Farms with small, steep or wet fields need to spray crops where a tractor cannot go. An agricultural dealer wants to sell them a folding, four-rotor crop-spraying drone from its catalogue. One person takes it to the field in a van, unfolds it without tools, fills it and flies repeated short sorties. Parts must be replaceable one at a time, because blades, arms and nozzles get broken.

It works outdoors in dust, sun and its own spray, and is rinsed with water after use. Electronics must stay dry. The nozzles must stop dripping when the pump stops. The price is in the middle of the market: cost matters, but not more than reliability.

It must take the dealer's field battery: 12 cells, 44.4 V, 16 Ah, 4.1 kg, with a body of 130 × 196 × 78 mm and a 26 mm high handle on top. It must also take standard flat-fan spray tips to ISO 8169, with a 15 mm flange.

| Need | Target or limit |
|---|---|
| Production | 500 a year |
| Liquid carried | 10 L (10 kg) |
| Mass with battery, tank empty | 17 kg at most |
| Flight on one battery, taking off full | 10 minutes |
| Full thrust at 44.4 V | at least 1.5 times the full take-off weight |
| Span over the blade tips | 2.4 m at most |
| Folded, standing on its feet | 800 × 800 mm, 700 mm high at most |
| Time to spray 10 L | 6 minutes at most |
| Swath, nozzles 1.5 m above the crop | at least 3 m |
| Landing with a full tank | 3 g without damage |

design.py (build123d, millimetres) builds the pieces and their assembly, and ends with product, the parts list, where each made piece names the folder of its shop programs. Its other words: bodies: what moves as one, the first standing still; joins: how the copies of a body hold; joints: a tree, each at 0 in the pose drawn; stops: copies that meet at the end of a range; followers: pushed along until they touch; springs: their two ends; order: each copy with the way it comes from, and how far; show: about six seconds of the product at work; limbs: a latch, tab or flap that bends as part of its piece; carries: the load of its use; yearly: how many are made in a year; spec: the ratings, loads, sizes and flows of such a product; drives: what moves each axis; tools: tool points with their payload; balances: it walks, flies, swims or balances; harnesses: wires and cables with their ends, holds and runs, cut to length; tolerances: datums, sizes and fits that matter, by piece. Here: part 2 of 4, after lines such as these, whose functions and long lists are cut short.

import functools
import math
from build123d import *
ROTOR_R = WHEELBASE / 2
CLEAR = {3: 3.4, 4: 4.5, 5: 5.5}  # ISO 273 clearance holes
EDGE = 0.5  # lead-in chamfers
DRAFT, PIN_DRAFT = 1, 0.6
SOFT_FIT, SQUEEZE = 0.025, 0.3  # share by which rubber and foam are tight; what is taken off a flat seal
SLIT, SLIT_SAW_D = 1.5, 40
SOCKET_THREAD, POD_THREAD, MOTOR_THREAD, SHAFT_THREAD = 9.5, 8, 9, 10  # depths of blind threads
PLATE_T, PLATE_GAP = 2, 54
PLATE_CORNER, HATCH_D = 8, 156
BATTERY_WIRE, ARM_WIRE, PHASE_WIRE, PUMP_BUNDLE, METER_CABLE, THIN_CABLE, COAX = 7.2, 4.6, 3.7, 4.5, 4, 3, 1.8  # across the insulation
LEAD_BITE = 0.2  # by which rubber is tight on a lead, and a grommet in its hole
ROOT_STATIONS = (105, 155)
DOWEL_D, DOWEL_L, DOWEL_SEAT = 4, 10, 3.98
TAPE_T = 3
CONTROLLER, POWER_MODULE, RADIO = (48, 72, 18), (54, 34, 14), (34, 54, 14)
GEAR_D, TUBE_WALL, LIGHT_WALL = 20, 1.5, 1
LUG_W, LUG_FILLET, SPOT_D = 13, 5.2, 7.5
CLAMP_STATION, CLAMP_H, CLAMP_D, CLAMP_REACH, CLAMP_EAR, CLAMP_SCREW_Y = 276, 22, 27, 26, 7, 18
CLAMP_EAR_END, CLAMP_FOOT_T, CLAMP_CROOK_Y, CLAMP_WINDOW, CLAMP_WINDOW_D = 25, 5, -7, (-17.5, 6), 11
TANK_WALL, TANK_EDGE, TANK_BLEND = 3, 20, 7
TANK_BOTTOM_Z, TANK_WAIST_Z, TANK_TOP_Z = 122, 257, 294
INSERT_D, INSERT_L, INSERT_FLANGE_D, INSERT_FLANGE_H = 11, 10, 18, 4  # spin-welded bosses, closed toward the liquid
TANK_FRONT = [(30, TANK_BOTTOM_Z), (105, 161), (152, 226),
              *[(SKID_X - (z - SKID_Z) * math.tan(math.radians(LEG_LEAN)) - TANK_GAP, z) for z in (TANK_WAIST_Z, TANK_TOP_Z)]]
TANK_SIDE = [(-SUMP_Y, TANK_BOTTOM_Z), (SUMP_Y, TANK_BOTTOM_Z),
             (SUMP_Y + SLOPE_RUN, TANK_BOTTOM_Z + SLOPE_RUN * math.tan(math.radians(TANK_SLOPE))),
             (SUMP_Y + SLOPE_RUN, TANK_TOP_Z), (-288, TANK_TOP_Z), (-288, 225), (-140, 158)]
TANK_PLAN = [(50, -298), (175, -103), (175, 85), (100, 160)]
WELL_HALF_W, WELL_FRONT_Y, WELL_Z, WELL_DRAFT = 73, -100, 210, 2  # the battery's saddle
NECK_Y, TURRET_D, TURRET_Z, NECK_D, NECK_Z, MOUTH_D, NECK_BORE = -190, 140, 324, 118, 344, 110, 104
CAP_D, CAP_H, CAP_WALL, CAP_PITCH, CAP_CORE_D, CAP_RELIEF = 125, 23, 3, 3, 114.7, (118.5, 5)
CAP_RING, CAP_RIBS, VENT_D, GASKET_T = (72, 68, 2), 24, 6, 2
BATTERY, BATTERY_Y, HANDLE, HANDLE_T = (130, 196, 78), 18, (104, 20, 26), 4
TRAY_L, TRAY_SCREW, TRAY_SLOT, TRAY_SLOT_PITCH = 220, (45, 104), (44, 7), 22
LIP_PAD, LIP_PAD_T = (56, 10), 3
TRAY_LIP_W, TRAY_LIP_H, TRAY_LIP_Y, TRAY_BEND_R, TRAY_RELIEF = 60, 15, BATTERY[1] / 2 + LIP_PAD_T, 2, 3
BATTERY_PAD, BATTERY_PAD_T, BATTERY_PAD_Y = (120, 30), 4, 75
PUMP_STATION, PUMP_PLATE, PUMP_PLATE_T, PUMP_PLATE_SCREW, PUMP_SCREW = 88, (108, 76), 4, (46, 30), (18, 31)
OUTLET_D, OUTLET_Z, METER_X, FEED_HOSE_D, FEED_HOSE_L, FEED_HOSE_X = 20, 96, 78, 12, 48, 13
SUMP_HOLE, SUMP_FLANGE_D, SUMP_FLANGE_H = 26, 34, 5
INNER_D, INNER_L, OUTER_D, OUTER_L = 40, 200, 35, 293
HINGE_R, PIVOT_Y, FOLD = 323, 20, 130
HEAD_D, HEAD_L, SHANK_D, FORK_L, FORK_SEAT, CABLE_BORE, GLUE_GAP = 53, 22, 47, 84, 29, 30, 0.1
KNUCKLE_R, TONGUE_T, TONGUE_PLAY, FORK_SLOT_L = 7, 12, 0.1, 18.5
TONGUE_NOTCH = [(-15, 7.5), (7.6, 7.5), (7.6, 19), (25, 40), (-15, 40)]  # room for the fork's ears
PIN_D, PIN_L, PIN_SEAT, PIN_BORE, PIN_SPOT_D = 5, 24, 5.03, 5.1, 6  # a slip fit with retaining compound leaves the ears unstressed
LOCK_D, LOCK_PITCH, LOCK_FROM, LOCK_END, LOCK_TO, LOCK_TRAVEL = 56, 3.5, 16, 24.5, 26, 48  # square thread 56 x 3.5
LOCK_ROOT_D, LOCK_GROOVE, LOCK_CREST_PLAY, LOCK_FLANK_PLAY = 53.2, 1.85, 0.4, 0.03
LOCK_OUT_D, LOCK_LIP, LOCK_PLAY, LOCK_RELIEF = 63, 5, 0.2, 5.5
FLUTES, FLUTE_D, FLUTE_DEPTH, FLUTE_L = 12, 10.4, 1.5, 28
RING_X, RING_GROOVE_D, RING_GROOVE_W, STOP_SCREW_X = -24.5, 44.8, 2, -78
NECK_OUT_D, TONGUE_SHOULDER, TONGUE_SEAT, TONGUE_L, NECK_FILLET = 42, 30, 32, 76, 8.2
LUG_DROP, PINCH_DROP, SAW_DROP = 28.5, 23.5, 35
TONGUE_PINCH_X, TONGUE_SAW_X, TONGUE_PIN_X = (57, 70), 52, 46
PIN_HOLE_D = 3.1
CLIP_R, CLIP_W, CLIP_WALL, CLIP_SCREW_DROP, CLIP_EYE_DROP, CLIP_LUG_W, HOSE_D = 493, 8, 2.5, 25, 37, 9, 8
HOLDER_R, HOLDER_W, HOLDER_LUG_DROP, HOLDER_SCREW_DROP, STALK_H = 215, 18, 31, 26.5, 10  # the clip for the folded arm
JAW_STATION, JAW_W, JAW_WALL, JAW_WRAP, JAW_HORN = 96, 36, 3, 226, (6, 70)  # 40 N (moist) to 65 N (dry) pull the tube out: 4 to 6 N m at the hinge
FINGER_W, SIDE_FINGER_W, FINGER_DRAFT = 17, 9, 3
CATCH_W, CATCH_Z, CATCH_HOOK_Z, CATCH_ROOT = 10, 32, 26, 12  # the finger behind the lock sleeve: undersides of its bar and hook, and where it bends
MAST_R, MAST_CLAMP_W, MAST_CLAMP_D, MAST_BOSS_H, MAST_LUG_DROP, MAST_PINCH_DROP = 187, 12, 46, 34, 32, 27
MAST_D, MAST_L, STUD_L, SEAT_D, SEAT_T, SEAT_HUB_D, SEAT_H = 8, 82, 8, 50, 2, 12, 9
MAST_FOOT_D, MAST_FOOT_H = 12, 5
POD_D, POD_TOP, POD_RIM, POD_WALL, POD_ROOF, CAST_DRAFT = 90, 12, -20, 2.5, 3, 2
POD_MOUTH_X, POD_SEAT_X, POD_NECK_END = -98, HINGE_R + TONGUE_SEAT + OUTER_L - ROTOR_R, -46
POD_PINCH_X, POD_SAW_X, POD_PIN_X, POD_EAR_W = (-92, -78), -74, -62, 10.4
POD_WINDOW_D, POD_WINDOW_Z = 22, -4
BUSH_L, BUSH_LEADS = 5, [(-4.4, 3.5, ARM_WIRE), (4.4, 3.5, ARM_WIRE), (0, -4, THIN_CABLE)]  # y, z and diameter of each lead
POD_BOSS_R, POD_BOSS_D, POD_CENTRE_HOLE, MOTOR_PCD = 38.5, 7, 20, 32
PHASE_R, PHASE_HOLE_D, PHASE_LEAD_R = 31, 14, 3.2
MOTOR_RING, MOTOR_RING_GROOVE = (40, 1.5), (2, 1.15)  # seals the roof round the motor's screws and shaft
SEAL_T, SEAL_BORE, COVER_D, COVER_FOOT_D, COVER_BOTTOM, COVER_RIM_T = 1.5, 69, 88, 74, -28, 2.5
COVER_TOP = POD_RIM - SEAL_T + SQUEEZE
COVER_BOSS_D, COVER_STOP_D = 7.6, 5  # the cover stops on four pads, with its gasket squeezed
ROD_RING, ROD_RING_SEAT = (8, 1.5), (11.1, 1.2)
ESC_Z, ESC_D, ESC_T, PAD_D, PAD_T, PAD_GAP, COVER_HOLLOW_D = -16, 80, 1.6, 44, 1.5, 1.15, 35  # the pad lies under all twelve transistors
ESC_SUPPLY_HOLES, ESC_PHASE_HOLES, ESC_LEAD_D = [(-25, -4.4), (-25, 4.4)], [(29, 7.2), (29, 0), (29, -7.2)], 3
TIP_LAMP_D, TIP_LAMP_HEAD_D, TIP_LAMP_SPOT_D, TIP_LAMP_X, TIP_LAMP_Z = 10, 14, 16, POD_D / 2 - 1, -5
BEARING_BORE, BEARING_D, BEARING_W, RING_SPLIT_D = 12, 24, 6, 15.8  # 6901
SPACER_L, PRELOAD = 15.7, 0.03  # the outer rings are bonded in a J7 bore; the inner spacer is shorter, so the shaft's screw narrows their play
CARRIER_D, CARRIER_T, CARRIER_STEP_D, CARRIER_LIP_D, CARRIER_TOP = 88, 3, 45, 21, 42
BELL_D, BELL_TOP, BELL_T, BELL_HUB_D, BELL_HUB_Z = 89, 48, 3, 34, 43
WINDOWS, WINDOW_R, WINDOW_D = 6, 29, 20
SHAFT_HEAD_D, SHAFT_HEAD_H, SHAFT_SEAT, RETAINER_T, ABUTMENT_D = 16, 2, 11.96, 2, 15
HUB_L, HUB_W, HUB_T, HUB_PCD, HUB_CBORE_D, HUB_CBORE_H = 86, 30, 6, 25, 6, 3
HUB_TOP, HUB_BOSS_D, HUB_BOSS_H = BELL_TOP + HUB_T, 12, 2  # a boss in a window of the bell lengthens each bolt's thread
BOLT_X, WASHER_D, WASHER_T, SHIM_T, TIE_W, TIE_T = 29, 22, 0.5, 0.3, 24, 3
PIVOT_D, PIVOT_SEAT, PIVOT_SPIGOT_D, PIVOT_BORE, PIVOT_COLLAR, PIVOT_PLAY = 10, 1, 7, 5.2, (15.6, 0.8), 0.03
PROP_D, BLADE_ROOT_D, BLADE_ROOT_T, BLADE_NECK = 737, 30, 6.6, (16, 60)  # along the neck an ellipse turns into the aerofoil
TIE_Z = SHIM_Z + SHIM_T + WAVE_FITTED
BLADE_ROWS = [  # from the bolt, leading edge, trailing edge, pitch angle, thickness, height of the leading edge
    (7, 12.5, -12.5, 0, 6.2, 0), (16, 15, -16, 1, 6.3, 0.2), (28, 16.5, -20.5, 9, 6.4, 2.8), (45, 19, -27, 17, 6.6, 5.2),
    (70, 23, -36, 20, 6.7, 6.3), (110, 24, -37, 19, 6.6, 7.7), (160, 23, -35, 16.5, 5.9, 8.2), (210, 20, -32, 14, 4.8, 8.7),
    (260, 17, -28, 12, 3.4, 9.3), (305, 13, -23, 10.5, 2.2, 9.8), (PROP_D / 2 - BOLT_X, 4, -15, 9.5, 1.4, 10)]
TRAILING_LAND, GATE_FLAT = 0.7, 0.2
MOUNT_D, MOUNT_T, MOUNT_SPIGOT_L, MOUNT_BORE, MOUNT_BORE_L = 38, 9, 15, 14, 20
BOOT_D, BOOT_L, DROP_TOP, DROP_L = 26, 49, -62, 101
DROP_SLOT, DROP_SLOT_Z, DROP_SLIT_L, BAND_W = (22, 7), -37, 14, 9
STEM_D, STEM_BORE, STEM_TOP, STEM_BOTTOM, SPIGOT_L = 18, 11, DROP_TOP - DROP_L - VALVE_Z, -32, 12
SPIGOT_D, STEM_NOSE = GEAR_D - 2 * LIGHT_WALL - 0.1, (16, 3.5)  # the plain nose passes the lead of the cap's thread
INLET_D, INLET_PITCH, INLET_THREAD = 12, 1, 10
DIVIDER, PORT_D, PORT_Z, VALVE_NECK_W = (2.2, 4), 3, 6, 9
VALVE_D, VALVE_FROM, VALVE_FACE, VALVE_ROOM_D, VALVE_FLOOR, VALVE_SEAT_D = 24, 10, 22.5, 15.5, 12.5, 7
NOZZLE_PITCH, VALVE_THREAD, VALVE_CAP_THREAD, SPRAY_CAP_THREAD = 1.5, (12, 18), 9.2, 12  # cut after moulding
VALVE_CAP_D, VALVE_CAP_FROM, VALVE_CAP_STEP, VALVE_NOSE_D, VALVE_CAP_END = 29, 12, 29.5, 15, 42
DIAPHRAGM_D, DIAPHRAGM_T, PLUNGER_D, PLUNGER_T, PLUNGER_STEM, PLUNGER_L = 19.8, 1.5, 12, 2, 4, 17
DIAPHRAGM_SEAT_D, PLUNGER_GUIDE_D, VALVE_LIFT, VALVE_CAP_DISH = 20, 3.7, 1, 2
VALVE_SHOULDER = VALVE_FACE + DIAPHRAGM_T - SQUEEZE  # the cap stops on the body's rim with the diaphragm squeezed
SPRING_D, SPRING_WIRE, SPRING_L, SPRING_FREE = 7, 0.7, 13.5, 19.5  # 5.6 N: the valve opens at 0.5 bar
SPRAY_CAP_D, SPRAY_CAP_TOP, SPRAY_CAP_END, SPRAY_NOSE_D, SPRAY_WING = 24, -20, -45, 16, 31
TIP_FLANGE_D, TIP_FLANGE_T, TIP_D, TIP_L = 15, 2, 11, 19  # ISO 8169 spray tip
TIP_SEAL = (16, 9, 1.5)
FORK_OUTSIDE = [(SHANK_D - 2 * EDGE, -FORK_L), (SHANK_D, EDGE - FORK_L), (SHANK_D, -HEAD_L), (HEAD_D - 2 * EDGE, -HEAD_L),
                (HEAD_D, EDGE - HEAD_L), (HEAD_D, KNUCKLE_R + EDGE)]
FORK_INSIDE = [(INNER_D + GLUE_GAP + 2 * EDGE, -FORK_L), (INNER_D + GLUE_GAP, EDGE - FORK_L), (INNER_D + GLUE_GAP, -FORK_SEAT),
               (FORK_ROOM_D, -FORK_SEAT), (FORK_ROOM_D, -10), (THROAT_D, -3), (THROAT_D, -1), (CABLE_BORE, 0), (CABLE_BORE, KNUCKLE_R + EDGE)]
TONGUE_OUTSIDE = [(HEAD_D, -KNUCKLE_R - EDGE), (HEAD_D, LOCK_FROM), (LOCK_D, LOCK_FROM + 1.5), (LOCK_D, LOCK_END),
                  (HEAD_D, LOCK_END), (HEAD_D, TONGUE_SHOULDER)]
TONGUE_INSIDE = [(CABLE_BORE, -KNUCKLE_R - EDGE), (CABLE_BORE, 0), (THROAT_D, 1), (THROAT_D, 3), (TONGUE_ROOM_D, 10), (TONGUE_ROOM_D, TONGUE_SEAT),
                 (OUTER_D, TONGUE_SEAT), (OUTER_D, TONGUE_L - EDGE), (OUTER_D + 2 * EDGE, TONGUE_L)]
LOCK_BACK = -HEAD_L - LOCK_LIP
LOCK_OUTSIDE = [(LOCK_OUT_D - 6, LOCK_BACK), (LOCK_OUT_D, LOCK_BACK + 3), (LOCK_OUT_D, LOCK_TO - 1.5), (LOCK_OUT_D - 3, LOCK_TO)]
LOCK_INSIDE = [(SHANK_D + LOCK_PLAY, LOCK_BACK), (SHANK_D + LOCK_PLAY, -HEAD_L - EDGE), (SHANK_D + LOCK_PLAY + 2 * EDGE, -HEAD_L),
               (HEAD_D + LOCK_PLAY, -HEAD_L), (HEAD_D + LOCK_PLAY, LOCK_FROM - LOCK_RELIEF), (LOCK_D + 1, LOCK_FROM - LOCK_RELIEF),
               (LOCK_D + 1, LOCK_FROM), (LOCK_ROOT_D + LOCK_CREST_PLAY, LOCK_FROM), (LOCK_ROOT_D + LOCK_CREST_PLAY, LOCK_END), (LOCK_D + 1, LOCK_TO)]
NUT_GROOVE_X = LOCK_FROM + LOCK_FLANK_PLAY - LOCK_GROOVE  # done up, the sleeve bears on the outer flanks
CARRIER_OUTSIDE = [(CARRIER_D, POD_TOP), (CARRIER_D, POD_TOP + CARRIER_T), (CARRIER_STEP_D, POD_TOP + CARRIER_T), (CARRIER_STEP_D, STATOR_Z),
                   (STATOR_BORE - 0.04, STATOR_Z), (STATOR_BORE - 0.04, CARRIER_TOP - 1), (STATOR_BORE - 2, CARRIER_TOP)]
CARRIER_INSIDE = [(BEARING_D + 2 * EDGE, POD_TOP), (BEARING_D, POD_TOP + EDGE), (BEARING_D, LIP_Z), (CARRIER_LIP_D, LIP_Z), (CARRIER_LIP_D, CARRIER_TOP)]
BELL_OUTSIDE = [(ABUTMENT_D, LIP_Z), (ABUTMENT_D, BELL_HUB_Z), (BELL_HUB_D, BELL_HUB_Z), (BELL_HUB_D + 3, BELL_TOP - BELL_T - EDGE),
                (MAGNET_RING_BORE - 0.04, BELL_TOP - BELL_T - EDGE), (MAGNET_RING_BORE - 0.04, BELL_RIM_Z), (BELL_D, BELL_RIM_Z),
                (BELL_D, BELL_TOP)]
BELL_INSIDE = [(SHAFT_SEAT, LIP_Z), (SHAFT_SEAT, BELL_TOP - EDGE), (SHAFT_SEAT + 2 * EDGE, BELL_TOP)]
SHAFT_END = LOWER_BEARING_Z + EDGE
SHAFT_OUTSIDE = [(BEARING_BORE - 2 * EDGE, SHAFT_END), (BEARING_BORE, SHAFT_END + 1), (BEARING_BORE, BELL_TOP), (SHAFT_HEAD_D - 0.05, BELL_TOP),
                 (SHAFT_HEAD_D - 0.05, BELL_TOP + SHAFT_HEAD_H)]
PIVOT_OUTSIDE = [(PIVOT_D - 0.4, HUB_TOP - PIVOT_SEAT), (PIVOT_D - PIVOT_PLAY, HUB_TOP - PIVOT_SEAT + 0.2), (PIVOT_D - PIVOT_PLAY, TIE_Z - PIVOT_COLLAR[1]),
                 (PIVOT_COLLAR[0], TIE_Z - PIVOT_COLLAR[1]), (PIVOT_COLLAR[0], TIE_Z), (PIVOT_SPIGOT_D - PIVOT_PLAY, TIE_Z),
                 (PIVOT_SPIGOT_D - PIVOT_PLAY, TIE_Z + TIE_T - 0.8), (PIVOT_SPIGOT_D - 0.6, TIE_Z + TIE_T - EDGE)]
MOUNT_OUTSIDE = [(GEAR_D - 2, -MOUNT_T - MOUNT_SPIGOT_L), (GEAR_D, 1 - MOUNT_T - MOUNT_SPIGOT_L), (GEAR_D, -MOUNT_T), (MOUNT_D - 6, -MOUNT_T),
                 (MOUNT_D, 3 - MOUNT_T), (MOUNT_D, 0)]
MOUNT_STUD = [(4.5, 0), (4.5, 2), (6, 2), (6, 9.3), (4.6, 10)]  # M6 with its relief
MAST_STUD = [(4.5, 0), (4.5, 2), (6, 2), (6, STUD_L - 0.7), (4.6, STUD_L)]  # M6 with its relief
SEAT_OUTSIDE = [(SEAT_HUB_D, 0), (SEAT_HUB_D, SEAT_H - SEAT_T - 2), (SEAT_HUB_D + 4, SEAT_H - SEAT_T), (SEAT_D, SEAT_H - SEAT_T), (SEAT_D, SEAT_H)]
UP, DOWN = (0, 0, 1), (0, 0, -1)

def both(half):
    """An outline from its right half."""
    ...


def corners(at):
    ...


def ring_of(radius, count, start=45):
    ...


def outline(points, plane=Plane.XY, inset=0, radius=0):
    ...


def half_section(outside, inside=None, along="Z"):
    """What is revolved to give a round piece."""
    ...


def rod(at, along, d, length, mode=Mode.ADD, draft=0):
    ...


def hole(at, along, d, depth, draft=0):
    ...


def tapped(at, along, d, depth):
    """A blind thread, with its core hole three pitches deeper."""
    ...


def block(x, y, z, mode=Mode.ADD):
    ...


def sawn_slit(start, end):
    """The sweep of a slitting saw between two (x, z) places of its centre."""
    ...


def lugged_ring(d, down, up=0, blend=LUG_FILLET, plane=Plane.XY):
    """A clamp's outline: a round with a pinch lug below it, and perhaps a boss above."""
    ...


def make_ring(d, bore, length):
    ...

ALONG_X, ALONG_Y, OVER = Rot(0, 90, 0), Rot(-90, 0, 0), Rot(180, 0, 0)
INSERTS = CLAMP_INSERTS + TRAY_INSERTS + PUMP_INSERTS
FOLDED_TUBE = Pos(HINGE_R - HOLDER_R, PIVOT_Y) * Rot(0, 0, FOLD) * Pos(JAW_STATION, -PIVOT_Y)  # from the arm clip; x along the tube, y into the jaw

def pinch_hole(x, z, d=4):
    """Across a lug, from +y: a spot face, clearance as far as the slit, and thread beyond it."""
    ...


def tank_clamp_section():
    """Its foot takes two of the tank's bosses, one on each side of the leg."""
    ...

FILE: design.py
def make_tank_clamp():
    with BuildPart() as part:
        extrude(tank_clamp_section(), CLAMP_H / 2, both=True)
        hole((0, 0, -CLAMP_H), UP, GEAR_D, 2 * CLAMP_H)
        block((-SLIT / 2, SLIT / 2), (0, CLAMP_EAR_END), (-CLAMP_H, CLAMP_H), Mode.SUBTRACT)
        hole((*CLAMP_WINDOW, -CLAMP_H), UP, CLAMP_WINDOW_D, 2 * CLAMP_H)
        for y in (CLAMP_SCREW_Y, -CLAMP_SCREW_Y):
            hole((CLAMP_EAR, y, 0), (-1, 0, 0), CLEAR[5], CLAMP_EAR + CLAMP_REACH)
    return part.part


# ================================================================ tank
@functools.cache
def tank_body(wall=0):
    """The tank's outside, or with a wall its inside."""
    reach = 400
    with BuildPart() as well:
        extrude(outline(both([(WELL_HALF_W + wall, WELL_FRONT_Y - wall), (WELL_HALF_W + wall, reach)]), Plane.XY.offset(WELL_Z - wall)),
                150, taper=-WELL_DRAFT)
        fillet(well.edges(), TANK_BLEND - 3 + wall)
    with BuildPart() as neck:
        revolve(half_section([(TURRET_D + 2 - 2 * wall, TANK_WAIST_Z), (TURRET_D - 2 - 2 * wall, TURRET_Z - 6 - 0.6 * wall),
                              (NECK_D - 0.6 * wall, TURRET_Z - wall)]), Axis.Z)
        fillet(neck.edges().filter_by(GeomType.CIRCLE).sort_by(Axis.Z)[1], TANK_BLEND - wall)
    with BuildPart() as part:
        extrude(outline(both(TANK_FRONT), Plane.XZ, TANK_EDGE), reach, both=True)
        extrude(outline(TANK_SIDE, Plane.YZ, TANK_EDGE), reach, both=True, mode=Mode.INTERSECT)
        extrude(outline(both(TANK_PLAN), Plane.XY, TANK_EDGE), reach, mode=Mode.INTERSECT)
        offset(amount=TANK_EDGE - wall, kind=Kind.ARC)
        add(well.part, mode=Mode.SUBTRACT)
        fillet(part.edges(Select.NEW), TANK_BLEND - wall)
        with Locations((0, NECK_Y)):
            add(neck.part)
        fillet(part.edges(Select.NEW), TANK_BLEND - 4 + wall)
    return part.part


def make_tank():
    with BuildPart() as part:
        add(tank_body())
        add(tank_body(TANK_WALL), mode=Mode.SUBTRACT)
        hole((0, NECK_Y, TURRET_Z), DOWN, MOUTH_D, 2 * TANK_WALL)
        hole((0, 0, TANK_BOTTOM_Z), UP, SUMP_HOLE, 2 * TANK_WALL)
        for insert in INSERTS:
            hole((insert * Pos(0, 0, 1)).position, -insert.z_axis.direction, INSERT_D, 2 * TANK_WALL)
    return part.part


NECK_OUTSIDE = [(MOUTH_D - 1, TURRET_Z - TANK_WALL), (MOUTH_D, TURRET_Z - 2), (MOUTH_D, TURRET_Z), (NECK_D, TURRET_Z), (NECK_D, NECK_Z - 2), (NECK_D - 4, NECK_Z)]


def make_filler_neck():
    with BuildPart() as part:  # the threaded neck is spin-welded on
        revolve(half_section(NECK_OUTSIDE, [(NECK_BORE, TURRET_Z - TANK_WALL), (NECK_BORE, NECK_Z)]), Axis.Z)
    return part.part


def filler_cap_blank():
    """Its origin is where it bears on the gasket."""
    with BuildPart() as part:
        rod((0, 0, CAP_WALL - CAP_H), UP, CAP_D, CAP_H, draft=DRAFT)
        fillet(part.edges().group_by(Axis.Z)[-1], 2)
        for x, y in ring_of(CAP_D / 2 - 1.2, CAP_RIBS, 0):
            rod((x, y, CAP_WALL - CAP_H), UP, 4, CAP_H - 3, draft=DRAFT)
        hole((0, 0, 0), DOWN, CAP_CORE_D, CAP_H, -PIN_DRAFT)
        outer, inner, height = CAP_RING
        revolve(half_section([(outer, CAP_WALL), (outer - 1, CAP_WALL + height)], [(inner - 1, CAP_WALL), (inner, CAP_WALL + height)]), Axis.Z)
        hole((0, 0, 0), UP, VENT_D, CAP_WALL)
    return part.part


def make_filler_cap():
    with BuildPart() as part:
        add(filler_cap_blank())
        hole((0, 0, 0), DOWN, NECK_D, CAP_H)
        hole((0, 0, 0), DOWN, *CAP_RELIEF)
    return part.part


def make_cap_gasket():
    return make_ring(CAP_RELIEF[0] + 0.6, NECK_BORE, GASKET_T)


def tray_floor():
    with BuildSketch() as sketch:
        RectangleRounded(BATTERY[0], TRAY_L, PLATE_CORNER)
        with Locations(corners(TRAY_SCREW)):
            Circle(CLEAR[5] / 2, mode=Mode.SUBTRACT)
        for s in (1, -1):
            with Locations((s * BATTERY[0] / 4, 0)), GridLocations(0, TRAY_SLOT_PITCH, 1, 7):
                SlotOverall(*TRAY_SLOT, rotation=s * 25, mode=Mode.SUBTRACT)
        with PolarLocations(TRAY_LIP_Y - TRAY_BEND_R - TRAY_RELIEF, 2, 90):
            Rectangle(TRAY_L, TRAY_LIP_W + 2 * TRAY_RELIEF, align=(Align.MIN, Align.CENTER), mode=Mode.SUBTRACT)
    return sketch.sketch


def make_battery_plate():
    """A lip is bent up before and behind the pack; the straps hold it down between them."""
    with BuildPart() as part:
        extrude(tray_floor(), PLATE_T)
        with BuildSketch(Plane.YZ) as lips:
            root, back = TRAY_LIP_Y - TRAY_BEND_R - TRAY_RELIEF, TRAY_LIP_Y + PLATE_T
            Polygon((root, 0), (back, 0), (back, TRAY_LIP_H), (TRAY_LIP_Y, TRAY_LIP_H), (TRAY_LIP_Y, PLATE_T), (root, PLATE_T), align=None)
            fillet(lips.vertices().sort_by_distance((TRAY_LIP_Y, PLATE_T, 0))[0], TRAY_BEND_R)
            fillet(lips.vertices().sort_by_distance((back, 0, 0))[0], TRAY_BEND_R + PLATE_T)
            mirror(about=Plane.YZ)
        extrude(amount=TRAY_LIP_W / 2, both=True)
    return part.part


def make_battery_pad():
    with BuildPart() as part:
        with BuildSketch():
            RectangleRounded(*BATTERY_PAD, 4)
        extrude(amount=BATTERY_PAD_T)
    return part.part


def make_lip_pad():
    with BuildPart() as part:
        with BuildSketch():
            RectangleRounded(*LIP_PAD, 3)
        extrude(amount=LIP_PAD_T)
    return part.part


def make_pump_plate():
    with BuildPart() as part:
        with BuildSketch():
            RectangleRounded(*PUMP_PLATE, PLATE_CORNER)
            RectangleRounded(PUMP_PLATE[0] - 32, PUMP_PLATE[1] - 32, PLATE_CORNER, mode=Mode.SUBTRACT)
            with Locations(corners(PUMP_PLATE_SCREW)):
                Circle(CLEAR[5] / 2, mode=Mode.SUBTRACT)
            with Locations(corners(PUMP_SCREW)):
                Circle(4 / 2, mode=Mode.SUBTRACT)
        extrude(amount=PUMP_PLATE_T)
    return part.part


def make_feed_hose():
    return make_ring(FEED_HOSE_D, FEED_HOSE_D - 3, FEED_HOSE_L)


# ================================================================ arms
INNER_START = HINGE_R - FORK_SEAT - INNER_L
OUTER_START = HINGE_R + TONGUE_SEAT
OUTER_HOLES = (TONGUE_PIN_X - TONGUE_SEAT, ROTOR_R + POD_PIN_X - OUTER_START)


def make_inner_tube():
    with BuildPart() as part:
        rod((0, 0, 0), (1, 0, 0), INNER_D, INNER_L)
        hole((0, 0, 0), (1, 0, 0), INNER_D - 2 * TUBE_WALL, INNER_L)
        for way in (UP, DOWN):
            # The saddles take the arm's bending. Dowels key the tube at the inner one only, where it isn't bent
            hole((ROOT_STATIONS[0] - INNER_START, 0, 0), way, DOWEL_D + 0.1, INNER_D)
            hole((HINGE_R + STOP_SCREW_X - INNER_START, 0, 0), way, PIN_HOLE_D, INNER_D)
    return part.part


def make_outer_tube():
    with BuildPart() as part:
        rod((0, 0, 0), (1, 0, 0), OUTER_D, OUTER_L)
        hole((0, 0, 0), (1, 0, 0), OUTER_D - 2 * LIGHT_WALL, OUTER_L)
        for x in OUTER_HOLES:
            hole((x, 0, 0), (0, 1, 0), PIN_HOLE_D, OUTER_D)
    return part.part


def knuckle(way):
    """A hinge half from above: its end face with the round knuckle on it. The half lies toward way along x."""
    with BuildSketch() as sketch:
        with Locations((way * FORK_L / 2, 0)):
            Rectangle(FORK_L, 2 * (PIVOT_Y + KNUCKLE_R))
        with Locations((way * (FORK_L / 2 + 10), 0)):
            Rectangle(FORK_L, LOCK_OUT_D)
        with Locations((0, PIVOT_Y)):
            Circle(KNUCKLE_R)
        fillet(sketch.vertices().sort_by_distance((0, PIVOT_Y - KNUCKLE_R, 0))[0], LUG_FILLET)
    return sketch.sketch


def fork_slot():
    half = (TONGUE_T + TONGUE_PLAY) / 2
    return outline([(-FORK_SLOT_L, -half), (HEAD_L, -half), (HEAD_L, half), (-FORK_SLOT_L, half)], Plane.XZ, radius=LUG_FILLET)


def make_hinge_fork():
    with BuildPart() as part:
        revolve(half_section(FORK_OUTSIDE, FORK_INSIDE, "X"), Axis.X)
        groove = (RING_X - RING_GROOVE_W / 2, RING_X + RING_GROOVE_W / 2)
        revolve(half_section([(HEAD_D, x) for x in groove], [(RING_GROOVE_D, x) for x in groove], "X"), Axis.X, mode=Mode.SUBTRACT)
        extrude(knuckle(-1), HEAD_D, both=True, mode=Mode.INTERSECT)
        extrude(fork_slot(), -HEAD_D, mode=Mode.SUBTRACT)
        hole((0, PIVOT_Y, -HEAD_D / 2), UP, PIN_SEAT, HEAD_D)
        hole((0, PIVOT_Y, PIN_L / 2), UP, PIN_SPOT_D, HEAD_D)
        hole((STOP_SCREW_X, 0, -HEAD_D / 2), UP, 3, HEAD_D)
    return part.part


def tongue_notch():
    with BuildSketch() as sketch:
        Polygon(*TONGUE_NOTCH, align=None)
        fillet(sketch.vertices().sort_by_distance((*TONGUE_NOTCH[1], 0))[0], LUG_FILLET)
    return sketch.sketch


def tongue_neck():
    return lugged_ring(NECK_OUT_D, LUG_DROP, blend=NECK_FILLET, plane=Plane.YZ.offset(TONGUE_SHOULDER))


def lock_thread(inner, outer, start):
    """Cuts the square thread's groove between two diameters, turn by turn."""
    section = half_section([(outer, 0), (outer, LOCK_GROOVE)], [(inner, 0), (inner, LOCK_GROOVE)])
    turn = sweep(section, Edge.make_helix(LOCK_PITCH, LOCK_PITCH, inner / 2), is_frenet=True, mode=Mode.PRIVATE)
    for k in range(-1, 4):
        add(ALONG_X * Pos(0, 0, start + k * LOCK_PITCH) * turn, mode=Mode.SUBTRACT)


def make_hinge_tongue():
    with BuildPart() as part:
        revolve(half_section(TONGUE_OUTSIDE, along="X"), Axis.X)
        lock_thread(LOCK_ROOT_D, LOCK_D + 1, LOCK_FROM)
        extrude(knuckle(1), HEAD_D, both=True, mode=Mode.INTERSECT)
        extrude(tongue_neck(), TONGUE_L - TONGUE_SHOULDER)
        revolve(half_section(TONGUE_INSIDE, along="X"), Axis.X, mode=Mode.SUBTRACT)
        for s in (1, -1):
            extrude(Pos(0, 0, s * TONGUE_T / 2) * tongue_notch(), s * HEAD_D, mode=Mode.SUBTRACT)
        hole((0, PIVOT_Y, -TONGUE_T), UP, PIN_BORE, 2 * TONGUE_T)
        extrude(sawn_slit((2 * TONGUE_L, -SAW_DROP), (TONGUE_SAW_X, -SAW_DROP)), SLIT / 2, both=True, mode=Mode.SUBTRACT)
        for x in TONGUE_PINCH_X:
            pinch_hole(x, -PINCH_DROP)
        hole((TONGUE_PIN_X, 0, 0), (0, 1, 0), 3, NECK_OUT_D)
    return part.part


FLUTE_PLACES = ring_of(LOCK_OUT_D / 2 - FLUTE_DEPTH + FLUTE_D / 2, FLUTES, 15)


def make_lock_sleeve():
    with BuildPart() as part:
        revolve(half_section(LOCK_OUTSIDE, LOCK_INSIDE, "X"), Axis.X)
        lock_thread(LOCK_ROOT_D + LOCK_PLAY, LOCK_D + LOCK_CREST_PLAY, NUT_GROOVE_X)
        with BuildSketch(Plane.YZ.offset(LOCK_BACK)):
            with Locations(FLUTE_PLACES):
                Circle(FLUTE_D / 2)
        extrude(amount=FLUTE_L, mode=Mode.SUBTRACT)
    return part.part


def hose_clip_blank():
    with BuildPart() as part:
        for way in (1, -1):
            rod((0, 0, 0), (way, 0, 0), OUTER_D + 2 * CLIP_WALL, CLIP_W / 2, draft=DRAFT)
            rod((0, 0, -CLIP_EYE_DROP), (way, 0, 0), HOSE_D + 4, CLIP_W / 2, draft=DRAFT)
        extrude(outline(both([(CLIP_LUG_W / 2, -CLIP_EYE_DROP), (CLIP_LUG_W / 2, 0)]), Plane.YZ), CLIP_W / 2, both=True, taper=DRAFT)
        hole((-CLIP_W, 0, 0), (1, 0, 0), OUTER_D, 2 * CLIP_W)
        hole((-CLIP_W, 0, -CLIP_EYE_DROP), (1, 0, 0), HOSE_D, 2 * CLIP_W)
        for way in (1, -1):
            hole((way * CLIP_W / 2, 0, 0), (-way, 0, 0), OUTER_D + 0.8, 2, 20)
        block((-CLIP_W, CLIP_W), (-SLIT / 2, SLIT / 2), (-CLIP_EYE_DROP, 0), Mode.SUBTRACT)
    return part.part


def make_hose_clip():
    with BuildPart() as part:
        add(hose_clip_blank())
        hole((0, -CLIP_LUG_W, -CLIP_SCREW_DROP), (0, 1, 0), PIN_HOLE_D, 2 * CLIP_LUG_W)
    return part.part


def jaw_line():
    """The middle of the jaw's wall: round the folded tube, and out again in two horns that lead it in."""
    with BuildLine() as line:
        seat = CenterArc((0, 0), (OUTER_D + JAW_WALL) / 2, -JAW_WRAP / 2, JAW_WRAP)
        JernArc(seat @ 0, -(seat % 0), *JAW_HORN)
        JernArc(seat @ 1, seat % 1, JAW_HORN[0], -JAW_HORN[1])
    return line.wire()


def jaw_section():
    return Face(jaw_line().offset_2d(JAW_WALL / 2))


def jaw_fingers(section):
    """One finger over the tube, and two under it."""
    with BuildPart() as part:
        extrude(outline(corners((FINGER_W / 2, OUTER_D))), OUTER_D, taper=FINGER_DRAFT)
        for s in (1, -1):
            extrude(Pos(s * (JAW_W - SIDE_FINGER_W) / 2, 0) * outline(corners((SIDE_FINGER_W / 2, OUTER_D))), OUTER_D, dir=DOWN, taper=FINGER_DRAFT)
        extrude(Plane.YZ * section, JAW_W, both=True, mode=Mode.INTERSECT)
    return part.part


def sleeve_catch():
    """A springy finger that drops behind the lock sleeve when this is done up, and is lifted by hand."""
    back, front, end = HOLDER_W / 2 - CLIP_WALL, HOLDER_W / 2 + 0.2, HINGE_R + LOCK_BACK - HOLDER_R
    top, beyond = CATCH_Z + CLIP_WALL, end + CLIP_WALL
    side = [(0, INNER_D / 4), (front, INNER_D / 4), (front + 0.4, CATCH_Z), (end - 3.1, CATCH_Z), (end - 3, CATCH_HOOK_Z),
            (beyond, CATCH_HOOK_Z), (beyond, top), (0, top)]
    with BuildPart() as part:
        extrude(outline([(back, -CATCH_W / 2), (end, -CATCH_W / 2), (end, CATCH_W / 2), (back, CATCH_W / 2)]), top + CLIP_WALL, taper=DRAFT)
        extrude(outline(side, Plane.XZ, radius=1), CATCH_W, both=True, mode=Mode.INTERSECT)
    return part.part


def arm_clip_blank():
    """A slit collar on the inner tube, a ribbed stalk, a jaw that stops the folded outer tube and snaps round it, and the lock sleeve's catch."""
    collar, back = INNER_D / 2 + CLIP_WALL, OUTER_D / 2
    flanks = [[*[(s * (HOLDER_W / 2 - EDGE), y) for y in (collar - 4, collar - 0.2)],
               *[tuple((FOLDED_TUBE * Pos(s * (EDGE - JAW_W / 2), y)).position)[:2] for y in (back + CLIP_WALL, back + 0.2)]] for s in (1, -1)]
    with BuildPart() as part:
        rod((-HOLDER_W, 0, 0), (1, 0, 0), 2 * collar, 2 * HOLDER_W)
        extrude(outline(corners((HOLDER_W / 2, INNER_D))), INNER_D, both=True, taper=DRAFT, mode=Mode.INTERSECT)
        add(FOLDED_TUBE * jaw_fingers(jaw_section()))
        add(sleeve_catch())
        extrude(outline(flanks[0] + flanks[1][::-1], radius=1), STALK_H / 2, both=True, taper=DRAFT)
        pocket = outline(flanks[0][1:3] + flanks[1][2:0:-1], inset=CLIP_WALL - EDGE, radius=1)
        for s in (1, -1):
            extrude(Pos(0, 0, s * STALK_H / 2) * pocket, (STALK_H - CLIP_WALL) / 2, dir=(0, 0, -s), taper=DRAFT, mode=Mode.SUBTRACT)
        extrude(outline(corners((CLIP_LUG_W / 2 + 0.45,) * 2), radius=1.5), HOLDER_LUG_DROP, dir=DOWN, taper=DRAFT)
        hole((-HOLDER_W, 0, 0), (1, 0, 0), INNER_D, 2 * HOLDER_W)
        extrude(outline(both([(SLIT, -HOLDER_LUG_DROP), (SLIT / 2, 1 - INNER_D / 2)]), Plane.YZ), HOLDER_W, both=True, mode=Mode.SUBTRACT)
    return part.part


def make_arm_clip():
    with BuildPart() as part:
        add(arm_clip_blank())
        hole((0, -CLIP_LUG_W, -HOLDER_SCREW_DROP), (0, 1, 0), PIN_HOLE_D, 2 * CLIP_LUG_W)
    return part.part


def mast_clamp_section():
    return lugged_ring(MAST_CLAMP_D, MAST_LUG_DROP, MAST_BOSS_H, plane=Plane.YZ)


def make_mast_clamp():
    with BuildPart() as part:
        extrude(mast_clamp_section(), MAST_CLAMP_W / 2, both=True)
        hole((-MAST_CLAMP_W, 0, 0), (1, 0, 0), INNER_D, 2 * MAST_CLAMP_W)
        block((-MAST_CLAMP_W, MAST_CLAMP_W), (-SLIT / 2, SLIT / 2), (-MAST_LUG_DROP, 0), Mode.SUBTRACT)
        pinch_hole(0, -MAST_PINCH_DROP)
        hole((0, 0, 0), UP, 6, MAST_BOSS_H)
    return part.part


def make_mast():
    with BuildPart() as part:
        revolve(half_section([*[(d, -z) for d, z in MAST_STUD[::-1]], (MAST_FOOT_D, 0), (MAST_FOOT_D, MAST_FOOT_H), (MAST_D, 2 * MAST_FOOT_H),
                              (MAST_D, MAST_L), *[(d, MAST_L + z) for d, z in MAST_STUD]]), Axis.Z)
    return part.part


def make_receiver_seat():
    with BuildPart() as part:
        revolve(half_section(SEAT_OUTSIDE, [(6, 0), (6, SEAT_H)]), Axis.Z)
    return part.part


# ================================================================ pods and motors
CAST_SLOPE = math.tan(math.radians(CAST_DRAFT))
POD_CEILING = POD_TOP - POD_ROOF
CARRIER_HOLES, PHASE_LEADS = ring_of(PHASE_R, 6, 0), ring_of(PHASE_LEAD_R, 3, 60)
COVER_SCREWS, ESC_SCREWS, MOTOR_SCREWS = ring_of(POD_BOSS_R, 4), ring_of(POD_BOSS_R - 3.5, 2, 90), ring_of(MOTOR_PCD / 2, 4)


def pod_body():
    """The housing's outside; it parts at the height of the arm's axis."""
    with BuildPart() as part:
        rod((POD_MOUTH_X, 0, 0), (1, 0, 0), NECK_OUT_D, -POD_MOUTH_X)
        step = [(POD_NECK_END, POD_TOP), (POD_NECK_END - NECK_OUT_D * CAST_SLOPE, POD_TOP + NECK_OUT_D), (1, POD_TOP + NECK_OUT_D), (1, POD_TOP)]
        extrude(outline(step, Plane.XZ), POD_D, both=True, mode=Mode.SUBTRACT)
        extrude(outline([(x, POD_TOP + POD_RIM - z) for x, z in step], Plane.XZ), POD_D, both=True, mode=Mode.SUBTRACT)
        revolve(half_section([(POD_D + 2 * POD_RIM * CAST_SLOPE, POD_RIM), (POD_D, 0), (POD_D - 2 * POD_TOP * CAST_SLOPE, POD_TOP)]), Axis.Z)
        for x in POD_PINCH_X:
            extrude(Pos(x, 0) * outline(corners((POD_EAR_W / 2, LUG_W / 2 + 1.2)), radius=2), LUG_DROP, dir=DOWN, taper=CAST_DRAFT)
    return part.part


def pod_room():
    with BuildPart() as part:
        rod((0, 0, POD_RIM), UP, POD_D + 2 * POD_RIM * CAST_SLOPE - 2 * POD_WALL + 1, POD_CEILING - POD_RIM, draft=CAST_DRAFT)
        fillet(part.edges().group_by(Axis.Z)[-1], 1.5)
        for places, z, d in ((COVER_SCREWS, POD_RIM, COVER_BOSS_D), (ESC_SCREWS, ESC_Z + ESC_T, POD_BOSS_D - 1)):
            with BuildSketch(Plane.XY.offset(z)):
                for x, y in places:
                    SlotCenterPoint((1.2 * x, 1.2 * y), (x, y), d)
            extrude(amount=POD_TOP - z, taper=-DRAFT, mode=Mode.SUBTRACT)
        rod((0, 0, POD_CEILING), UP, POD_CENTRE_HOLE, POD_ROOF, draft=2 * CAST_DRAFT)
        rod((PHASE_R, 0, POD_CEILING), UP, PHASE_HOLE_D + 1, POD_ROOF, draft=2 * CAST_DRAFT)
    return part.part


def pod_window():
    with BuildPart() as part:
        rod((POD_SEAT_X - 1, 0, POD_WINDOW_Z), (1, 0, 0), POD_WINDOW_D, 14, draft=2 * CAST_DRAFT)
    return part.part


def make_cable_bush():
    """Seals the pod's window, with a tight hole for each lead."""
    with BuildPart() as part:
        rod((0, 0, 0), UP, POD_WINDOW_D, BUSH_L)
        for y, z, d in BUSH_LEADS:
            hole((-z, y, 0), UP, d - LEAD_BITE, BUSH_L)
    return part.part


def make_phase_bush():
    """Closes the pod's roof under the open motor, with a tight hole for each phase lead."""
    with BuildPart() as part:
        rod((0, 0, 0), UP, PHASE_HOLE_D + 1, POD_ROOF)
        for x, y in PHASE_LEADS:
            hole((x, y, 0), UP, PHASE_WIRE - LEAD_BITE, POD_ROOF)
    return part.part


def make_pod_housing():
    with BuildPart() as part:
        add(pod_body())
        add(pod_room(), mode=Mode.SUBTRACT)
        hole((POD_SEAT_X, 0, 0), (-1, 0, 0), OUTER_D, POD_D)
        hole((POD_MOUTH_X, 0, 0), (1, 0, 0), OUTER_D + 2 * EDGE, 2 * EDGE, 45)
        add(pod_window(), mode=Mode.SUBTRACT)
        extrude(sawn_slit((2 * POD_MOUTH_X, -SAW_DROP), (POD_SAW_X, -SAW_DROP)), SLIT / 2, both=True, mode=Mode.SUBTRACT)
        for x in POD_PINCH_X:
            pinch_hole(x, -PINCH_DROP)
        hole((POD_PIN_X, 0, 0), (0, 1, 0), 3, NECK_OUT_D)
        for x, y in COVER_SCREWS:
            tapped((x, y, POD_RIM), UP, 3, POD_THREAD)
        for x, y in ESC_SCREWS:
            tapped((x, y, ESC_Z + ESC_T), UP, 3, POD_THREAD)
        for x, y in MOTOR_SCREWS:
            hole((x, y, 0), UP, CLEAR[4], POD_TOP)
        hole((POD_D / 2 - 8, 0, TIP_LAMP_Z), (1, 0, 0), TIP_LAMP_D, 10)
        hole((TIP_LAMP_X, 0, TIP_LAMP_Z), (1, 0, 0), TIP_LAMP_SPOT_D, 2)
    return part.part


def cover_blank():
    """A dish with a raised middle that takes the controller's heat."""
    plateau, floor = ESC_Z - PAD_GAP, COVER_BOTTOM + COVER_RIM_T
    with BuildPart() as part:
        revolve(half_section([(14, COVER_BOTTOM), (15, plateau - 3), (COVER_HOLLOW_D - 1, plateau - 3), (COVER_HOLLOW_D, COVER_BOTTOM),
                              (COVER_FOOT_D, COVER_BOTTOM), (COVER_D - 4 * CAST_SLOPE, COVER_TOP - 2), (COVER_D, COVER_TOP), (SEAL_BORE, COVER_TOP), (SEAL_BORE - 3, floor),
                              (PAD_D + 2, floor), (PAD_D, plateau)]), Axis.Z)
        fillet(part.edges().filter_by(GeomType.CIRCLE).filter_by(lambda edge: round(edge.center().Z, 3) in (floor, plateau - 3)), 1)
        hole((0, 0, plateau), DOWN, 4.6, plateau - floor - 1, CAST_DRAFT)
        hole((0, 0, COVER_BOTTOM), UP, *ROD_RING_SEAT)
        for x, y in COVER_SCREWS:
            rod((x, y, COVER_TOP), UP, COVER_STOP_D, POD_RIM - COVER_TOP)
            hole((x, y, COVER_TOP - COVER_RIM_T), DOWN, POD_BOSS_D, 8, -2 * CAST_DRAFT)
    return part.part


def make_pod_cover():
    with BuildPart() as part:
        add(cover_blank())
        hole((0, 0, 0), DOWN, 6, -COVER_BOTTOM)
        for x, y in COVER_SCREWS:
            hole((x, y, POD_RIM), DOWN, CLEAR[3], SEAL_T + COVER_RIM_T)
    return part.part


def make_pod_gasket():
    with BuildPart() as part:
        with BuildSketch():
            Circle(COVER_D / 2)
            Circle(SEAL_BORE / 2 - 1, mode=Mode.SUBTRACT)
            with Locations(COVER_SCREWS):
                Circle(COVER_STOP_D / 2, mode=Mode.SUBTRACT)
        extrude(amount=SEAL_T)
    return part.part


def make_thermal_pad():
    return make_ring(PAD_D, 0, PAD_T)


def esc_outline():
    with BuildSketch() as sketch:
        Circle(ESC_D / 2)
        with Locations(COVER_SCREWS):
            Circle(POD_BOSS_D / 2 + 1.5, mode=Mode.SUBTRACT)
    return sketch.sketch


def make_speed_controller():
    with BuildPart() as part:
        extrude(esc_outline(), ESC_T)
        for x, y in ESC_SCREWS:
            hole((x, y, 0), UP, 3.2, ESC_T)
        for x, y in ESC_SUPPLY_HOLES + ESC_PHASE_HOLES:
            hole((x, y, 0), UP, ESC_LEAD_D, ESC_T)
    return part.part


TIP_LAMP_OUTSIDE = [(TIP_LAMP_D - 0.6, -3), (TIP_LAMP_D - GLUE_GAP, -2.2), (TIP_LAMP_D - GLUE_GAP, 0), (TIP_LAMP_HEAD_D, 0), (TIP_LAMP_HEAD_D - 1, 1.2), (TIP_LAMP_D - 2, 2)]


def make_tip_lens():
    with BuildPart() as part:
        revolve(half_section(TIP_LAMP_OUTSIDE), Axis.Z)
        hole((0, 0, -3), UP, TIP_LAMP_D - 3.5, 3, DRAFT)
    return part.part


def make_stator_carrier():
    with BuildPart() as part:
        revolve(half_section(CARRIER_OUTSIDE, CARRIER_INSIDE), Axis.Z)
        for x, y in MOTOR_SCREWS:
            tapped((x, y, POD_TOP), UP, 4, MOTOR_THREAD)
        for x, y in CARRIER_HOLES:
            hole((x, y, POD_TOP), UP, PHASE_HOLE_D, CARRIER_T)
        with Locations((0, 0, POD_TOP)):
            add(make_ring(MOTOR_RING[0] + 2 * MOTOR_RING_GROOVE[0], MOTOR_RING[0], MOTOR_RING_GROOVE[1]), mode=Mode.SUBTRACT)
    return part.part

def make_rotor_bell():
    with BuildPart() as part:
        revolve(half_section(BELL_OUTSIDE, BELL_INSIDE), Axis.Z)
        for x, y in ring_of(HUB_PCD / 2, 4):
            hole((x, y, BELL_TOP), DOWN, 3, BELL_TOP - BELL_HUB_Z)
        for x, y in ring_of(WINDOW_R, WINDOWS, 0):
            hole((x, y, BELL_TOP), DOWN, WINDOW_D, 2 * BELL_T)
    return part.part


def make_motor_shaft():
    with BuildPart() as part:
        revolve(half_section(SHAFT_OUTSIDE), Axis.Z)
        tapped((0, 0, SHAFT_END), UP, 5, SHAFT_THREAD)
    return part.part


INNER_SPACER, OUTER_SPACER = (ABUTMENT_D, BEARING_BORE + 0.1), (BEARING_D - 0.1, CARRIER_LIP_D)


def make_inner_spacer():
    return make_ring(*INNER_SPACER, SPACER_L - PRELOAD)


def make_outer_spacer():
    return make_ring(*OUTER_SPACER, SPACER_L)


def make_shaft_retainer():
    return make_ring(ABUTMENT_D, CLEAR[5], RETAINER_T)


def hub_outline(width=HUB_W):
    with BuildSketch() as sketch:
        SlotOverall(HUB_L - HUB_W + width, width)
    return sketch.sketch


def make_propeller_hub():
    with BuildPart() as part:
        extrude(hub_outline(), HUB_T)
        hole((0, 0, 0), UP, SHAFT_HEAD_D, HUB_T)
        for x, y in ring_of(HUB_PCD / 2, 4):
            hole((x, y, 0), UP, CLEAR[3], HUB_T)
            hole((x, y, HUB_T), DOWN, HUB_CBORE_D, HUB_CBORE_H)
        for x in (-BOLT_X, BOLT_X):
            rod((x, 0, 0), DOWN, HUB_BOSS_D, HUB_BOSS_H)
            hole((x, 0, HUB_T), DOWN, PIVOT_D, PIVOT_SEAT)
            hole((x, 0, HUB_T), DOWN, 5, HUB_T + HUB_BOSS_H)
    return part.part


def make_tie_plate():
    with BuildPart() as part:
        extrude(hub_outline(TIE_W), TIE_T)
        hole((0, 0, 0), UP, TIE_W / 2, TIE_T)
        for x in (-BOLT_X, BOLT_X):
            hole((x, 0, 0), UP, PIVOT_SPIGOT_D, TIE_T)
    return part.part


def make_blade_sleeve():
    with BuildPart() as part:
        revolve(half_section(PIVOT_OUTSIDE), Axis.Z)
        hole((0, 0, 0), UP, PIVOT_BORE, TIE_Z + TIE_T)
    return part.part


def aerofoil(x, lead, trail, pitch, thickness, height, hand):
    """A blade's section; hand is 1 for a propeller that turns anticlockwise seen from above."""
    def point(u, share):
        fullness = 10 * (0.2969 * u ** 0.5 - 0.126 * u - 0.3516 * u ** 2 + 0.2843 * u ** 3 - 0.1036 * u ** 4)  # NACA four-digit
        fullness += ellipse * (2 * math.sqrt(u - u * u) - fullness)
        run = u * (lead - trail)
        return hand * (lead - run), height - run * math.tan(math.radians(pitch)) + share * thickness * fullness + math.copysign(TRAILING_LAND / 2, share) * u * u

    ellipse = min(max((BLADE_NECK[1] - x) / (BLADE_NECK[1] - BLADE_NECK[0]), 0), 1)
    upper = 0.7 - 0.2 * ellipse
    stations = (0.02, 0.08, 0.2, 0.4, 0.65, 0.85, 1)
    points = [*[point(u, upper) for u in stations[::-1]], point(0, 0), *[point(u, upper - 1) for u in stations]]
    with BuildSketch(Plane.YZ.offset(x)) as sketch:
        with BuildLine():
            add(Edge.make_spline([Vector(p) for p in points], parameters=[*[-u ** 0.5 for u in stations[::-1]], 0, *[u ** 0.5 for u in stations]]))
            Line(points[-1], points[0])
        make_face()
    return sketch.sketch


def make_blade(hand):
    with BuildPart() as root:  # its rounded faces run out into the neck without a step
        Cylinder(BLADE_ROOT_D / 2, BLADE_ROOT_T, rotation=(0, 0, 180))
        fillet(root.edges().filter_by(GeomType.CIRCLE), 2)
        split(bisect_by=Plane.YZ.offset(GATE_FLAT - BLADE_ROOT_D / 2))
    with BuildPart() as part:
        loft([aerofoil(*row, hand) for row in BLADE_ROWS])
        split(bisect_by=Plane.YZ.offset(20), keep=Keep.BOTH)
        add(root.part)
        Cylinder(PIVOT_D / 2 + 0.1, BLADE_ROOT_T, mode=Mode.SUBTRACT)
    return part.part


def make_propeller_blade_ccw():
    return make_blade(1)


def make_propeller_blade_cw():
    return make_blade(-1)


def make_blade_washer():
    return make_ring(WASHER_D, PIVOT_D + 0.2, WASHER_T)


# ================================================================ drop rods and nozzles
def make_rod_mount():
    with BuildPart() as part:
        revolve(half_section(MOUNT_OUTSIDE + MOUNT_STUD), Axis.Z)
        hole((0, 0, -MOUNT_T - MOUNT_SPIGOT_L), UP, MOUNT_BORE, MOUNT_BORE_L)
    return part.part


def make_rod_boot():
    return make_ring(BOOT_D, GEAR_D + GLUE_GAP, BOOT_L)


def make_drop_tube():
    with BuildPart() as part:
        rod((0, 0, 0), DOWN, GEAR_D, DROP_L)
        hole((0, 0, 0), DOWN, GEAR_D - 2 * LIGHT_WALL, DROP_L)
        with BuildSketch(Plane.YZ):
            with Locations((0, DROP_SLOT_Z)):
                SlotOverall(*DROP_SLOT, rotation=90)
        extrude(amount=-GEAR_D, mode=Mode.SUBTRACT)
        block((-SLIT / 2, SLIT / 2), (-GEAR_D, GEAR_D), (-DROP_L, DROP_SLIT_L - DROP_L), Mode.SUBTRACT)
    return part.part


def nozzle_outside():
    nose, length = STEM_NOSE
    with BuildPart() as part:
        revolve(half_section([(nose, STEM_BOTTOM), (nose, STEM_BOTTOM + length), (STEM_D, STEM_BOTTOM + length + 1),
                              (STEM_D, STEM_TOP - 4), (GEAR_D, STEM_TOP - 2), (GEAR_D, STEM_TOP),
                              (SPIGOT_D, STEM_TOP), (SPIGOT_D, STEM_TOP + SPIGOT_L - 1), (SPIGOT_D - 1, STEM_TOP + SPIGOT_L)]), Axis.Z)
        with BuildSketch(Plane.YZ):
            SlotCenterPoint((0, PORT_Z / 2), (0, PORT_Z), VALVE_NECK_W)
        extrude(amount=VALVE_FROM)
        rod((VALVE_FROM, 0, 0), (1, 0, 0), VALVE_D - 2, VALVE_SHOULDER - VALVE_FROM)
        rod((VALVE_THREAD[0], 0, 0), (1, 0, 0), VALVE_D, VALVE_THREAD[1] - VALVE_THREAD[0])
    return part.part


def nozzle_bore(way):
    """The inlet above the divider (1), or the outlet below it (-1)."""
    start, end = (STEM_TOP + SPIGOT_L, DIVIDER[1]) if way > 0 else (STEM_BOTTOM, DIVIDER[0])
    with BuildPart() as part:
        rod((0, 0, start), (0, 0, -way), STEM_BORE, abs(end - start), draft=PIN_DRAFT)
        fillet(part.edges().filter_by(GeomType.CIRCLE).sort_by(SortBy.RADIUS)[0], 0.3)
    return part.part


def valve_room():
    """The ring round the valve seat, the port that feeds it, and the way out through the seat."""
    with BuildPart() as part:
        rod((VALVE_FACE, 0, 0), (-1, 0, 0), VALVE_ROOM_D, VALVE_FACE - VALVE_FLOOR, draft=DRAFT)
        hole((VALVE_FACE, 0, 0), (-1, 0, 0), VALVE_SEAT_D, VALVE_FACE - VALVE_FLOOR, -DRAFT)
        rod((VALVE_FACE, 0, 0), (-1, 0, 0), PORT_D + 0.6, VALVE_FACE - 3, draft=PIN_DRAFT)
        rod((VALVE_FLOOR, 0, PORT_Z), (-1, 0, 0), PORT_D, VALVE_FLOOR - 3, draft=PIN_DRAFT)
        rod((VALVE_FACE, 0, 0), (1, 0, 0), DIAPHRAGM_SEAT_D, VALVE_SHOULDER - VALVE_FACE)
    return part.part


def make_nozzle_body():
    with BuildPart() as part:
        add(nozzle_outside())
        add([nozzle_bore(1), nozzle_bore(-1), valve_room()], mode=Mode.SUBTRACT)
        hole((0, 0, STEM_TOP + SPIGOT_L), DOWN, INLET_D, INLET_THREAD)
    return part.part


PLUNGER_X = VALVE_FACE + DIAPHRAGM_T
SPRING_SEAT = PLUNGER_X + PLUNGER_T
VALVE_CAP_INSIDE = [(VALVE_D - NOZZLE_PITCH + 0.2, VALVE_CAP_FROM), (VALVE_D - NOZZLE_PITCH, VALVE_SHOULDER), (VALVE_ROOM_D, VALVE_SHOULDER),
                    (PLUNGER_D + 1, SPRING_SEAT + VALVE_LIFT), (SPRING_D + 2.5, SPRING_SEAT + VALVE_LIFT), (SPRING_D + 1, SPRING_SEAT + SPRING_L)]


def valve_cap_blank():
    with BuildPart() as part:
        revolve(half_section([(VALVE_CAP_D, VALVE_CAP_FROM), (VALVE_CAP_D - 1, VALVE_CAP_STEP - 3), (VALVE_CAP_D - 4, VALVE_CAP_STEP),
                              (VALVE_CAP_D - 7, VALVE_CAP_STEP), (VALVE_CAP_D - 8, VALVE_CAP_STEP - VALVE_CAP_DISH),
                              (VALVE_NOSE_D + 3, VALVE_CAP_STEP - VALVE_CAP_DISH), (VALVE_NOSE_D, VALVE_CAP_STEP),
                              (VALVE_NOSE_D - 1, VALVE_CAP_END - 2), (VALVE_NOSE_D - 5, VALVE_CAP_END)]), Axis.Z)
        for x, y in ring_of(VALVE_CAP_D / 2, 8, 0):
            rod((x, y, VALVE_CAP_FROM), UP, 4, VALVE_CAP_STEP - VALVE_CAP_FROM - 4, draft=DRAFT)
        revolve(half_section(VALVE_CAP_INSIDE), Axis.Z, mode=Mode.SUBTRACT)
        hole((0, 0, VALVE_CAP_END), DOWN, PLUNGER_GUIDE_D, 4)  # guides the plunger and vents the spring's room
    return part.part


def make_valve_cap():
    with BuildPart() as part:
        add(valve_cap_blank())
        hole((0, 0, VALVE_CAP_FROM), UP, VALVE_D, VALVE_CAP_THREAD)
    return part.part


def make_diaphragm():
    return make_ring(DIAPHRAGM_D, 0, DIAPHRAGM_T)


def make_valve_plunger():
    with BuildPart() as part:
        rod((0, 0, 0), UP, PLUNGER_D, PLUNGER_T, draft=DRAFT)
        rod((0, 0, 0), UP, PLUNGER_STEM, PLUNGER_L, draft=DRAFT)
    return part.part


def make_valve_spring():
    return make_ring(SPRING_D, SPRING_D - 2 * SPRING_WIRE, SPRING_L)


TIP_TOP = STEM_BOTTOM - TIP_SEAL[2] + SQUEEZE
TIP_SEAT = TIP_TOP - TIP_FLANGE_T
SPRAY_CAP_INSIDE = [(TIP_D + 0.2, SPRAY_CAP_END), (TIP_D + 0.6, TIP_SEAT), (STEM_D - NOZZLE_PITCH, TIP_SEAT), (STEM_D - NOZZLE_PITCH + 0.35, SPRAY_CAP_TOP)]


def spray_cap_blank():
    with BuildPart() as part:
        revolve(half_section([(SPRAY_NOSE_D, SPRAY_CAP_END), (SPRAY_NOSE_D + 2, TIP_SEAT - 4), (SPRAY_CAP_D - 1, TIP_SEAT - 1), (SPRAY_CAP_D, SPRAY_CAP_TOP)]), Axis.Z)
        for x, y in ring_of(SPRAY_WING / 2 - 2.5, 6, 0):
            rod((x, y, SPRAY_CAP_TOP), DOWN, 5, 14, draft=2)
        revolve(half_section(SPRAY_CAP_INSIDE), Axis.Z, mode=Mode.SUBTRACT)
    return part.part


def make_spray_cap():
    with BuildPart() as part:
        add(spray_cap_blank())
        hole((0, 0, SPRAY_CAP_TOP), DOWN, STEM_D, SPRAY_CAP_THREAD)
    return part.part


def make_tip_seal():
    return make_ring(*TIP_SEAL)


def make_controller_tape():
    with BuildPart() as part:
        extrude(outline(corners((CONTROLLER[0] / 2 - 2, CONTROLLER[1] / 2 - 2)), radius=3), TAPE_T)
    return part.part


def make_module_tape():
    with BuildPart() as part:
        extrude(outline(corners((POWER_MODULE[0] / 2 - 2, POWER_MODULE[1] / 2 - 2)), radius=3), TAPE_T)
    return part.part


# ================================================================ bought parts, to their catalogue sizes
def key_socket(z, across):
    with BuildSketch(Plane.XY.offset(z)) as sketch:
        RegularPolygon(across / 2, 6, major_radius=False)
    return sketch.sketch


def shank(d, length):
    return [(0.77 * d, -length), (d, 0.12 * d - length), (d, 0)]


@functools.cache
def make_cap_screw(d, length):
    head, key = {3: (5.5, 2.5), 4: (7, 3), 5: (8.5, 4)}[d]  # ISO 4762
    with BuildPart() as part:
        revolve(half_section([*shank(d, length), (head, 0), (head, 0.9 * d), (0.9 * head, d)]), Axis.Z)
        extrude(key_socket(0.45 * d, key), d, mode=Mode.SUBTRACT)
    return part.part


@functools.cache
def make_button_screw(d, length):
    with BuildPart() as part:  # ISO 7380
        revolve(half_section([*shank(d, length), (1.9 * d, 0), (1.9 * d, 0.08 * d), (1.72 * d, 0.22 * d), (1.3 * d, 0.42 * d), (0.8 * d, 0.55 * d)]), Axis.Z)
        extrude(key_socket(0.22 * d, d / 2 + 0.5), d, mode=Mode.SUBTRACT)
    return part.part


@functools.cache
def make_tapping_screw(length):
    with BuildPart() as part:  # ST2.9
        revolve(half_section([(0.6, -length), (2.9, 2.3 - length), (2.9, 0), (5.5, 0), (5.5, 1.4), (3.6, 2.4)]), Axis.Z)
        block((-1.4, 1.4), (-0.35, 0.35), (1.1, 3), Mode.SUBTRACT)
        block((-0.35, 0.35), (-1.4, 1.4), (1.1, 3), Mode.SUBTRACT)
    return part.part


def make_lock_nut():
    with BuildPart() as part:  # ISO 10511 M3
        extrude(key_socket(0, 5.5), 2.4)
        rod((0, 0, 2.4), UP, 5.2, 1.6, draft=14)
        hole((0, 0, 0), UP, 3, 4)
    return part.part


def make_dowel(d, length):
    with BuildPart() as part:  # ISO 2338
        revolve(half_section([(0.8 * d, 0), (d, 0.1 * d), (d, length - 0.1 * d), (0.8 * d, length)]), Axis.Z)
    return part.part


def make_standoff(length):
    with BuildPart() as part:
        extrude(key_socket(0, 5.5), length)
        hole((0, 0, 0), UP, 3, length)
    return part.part
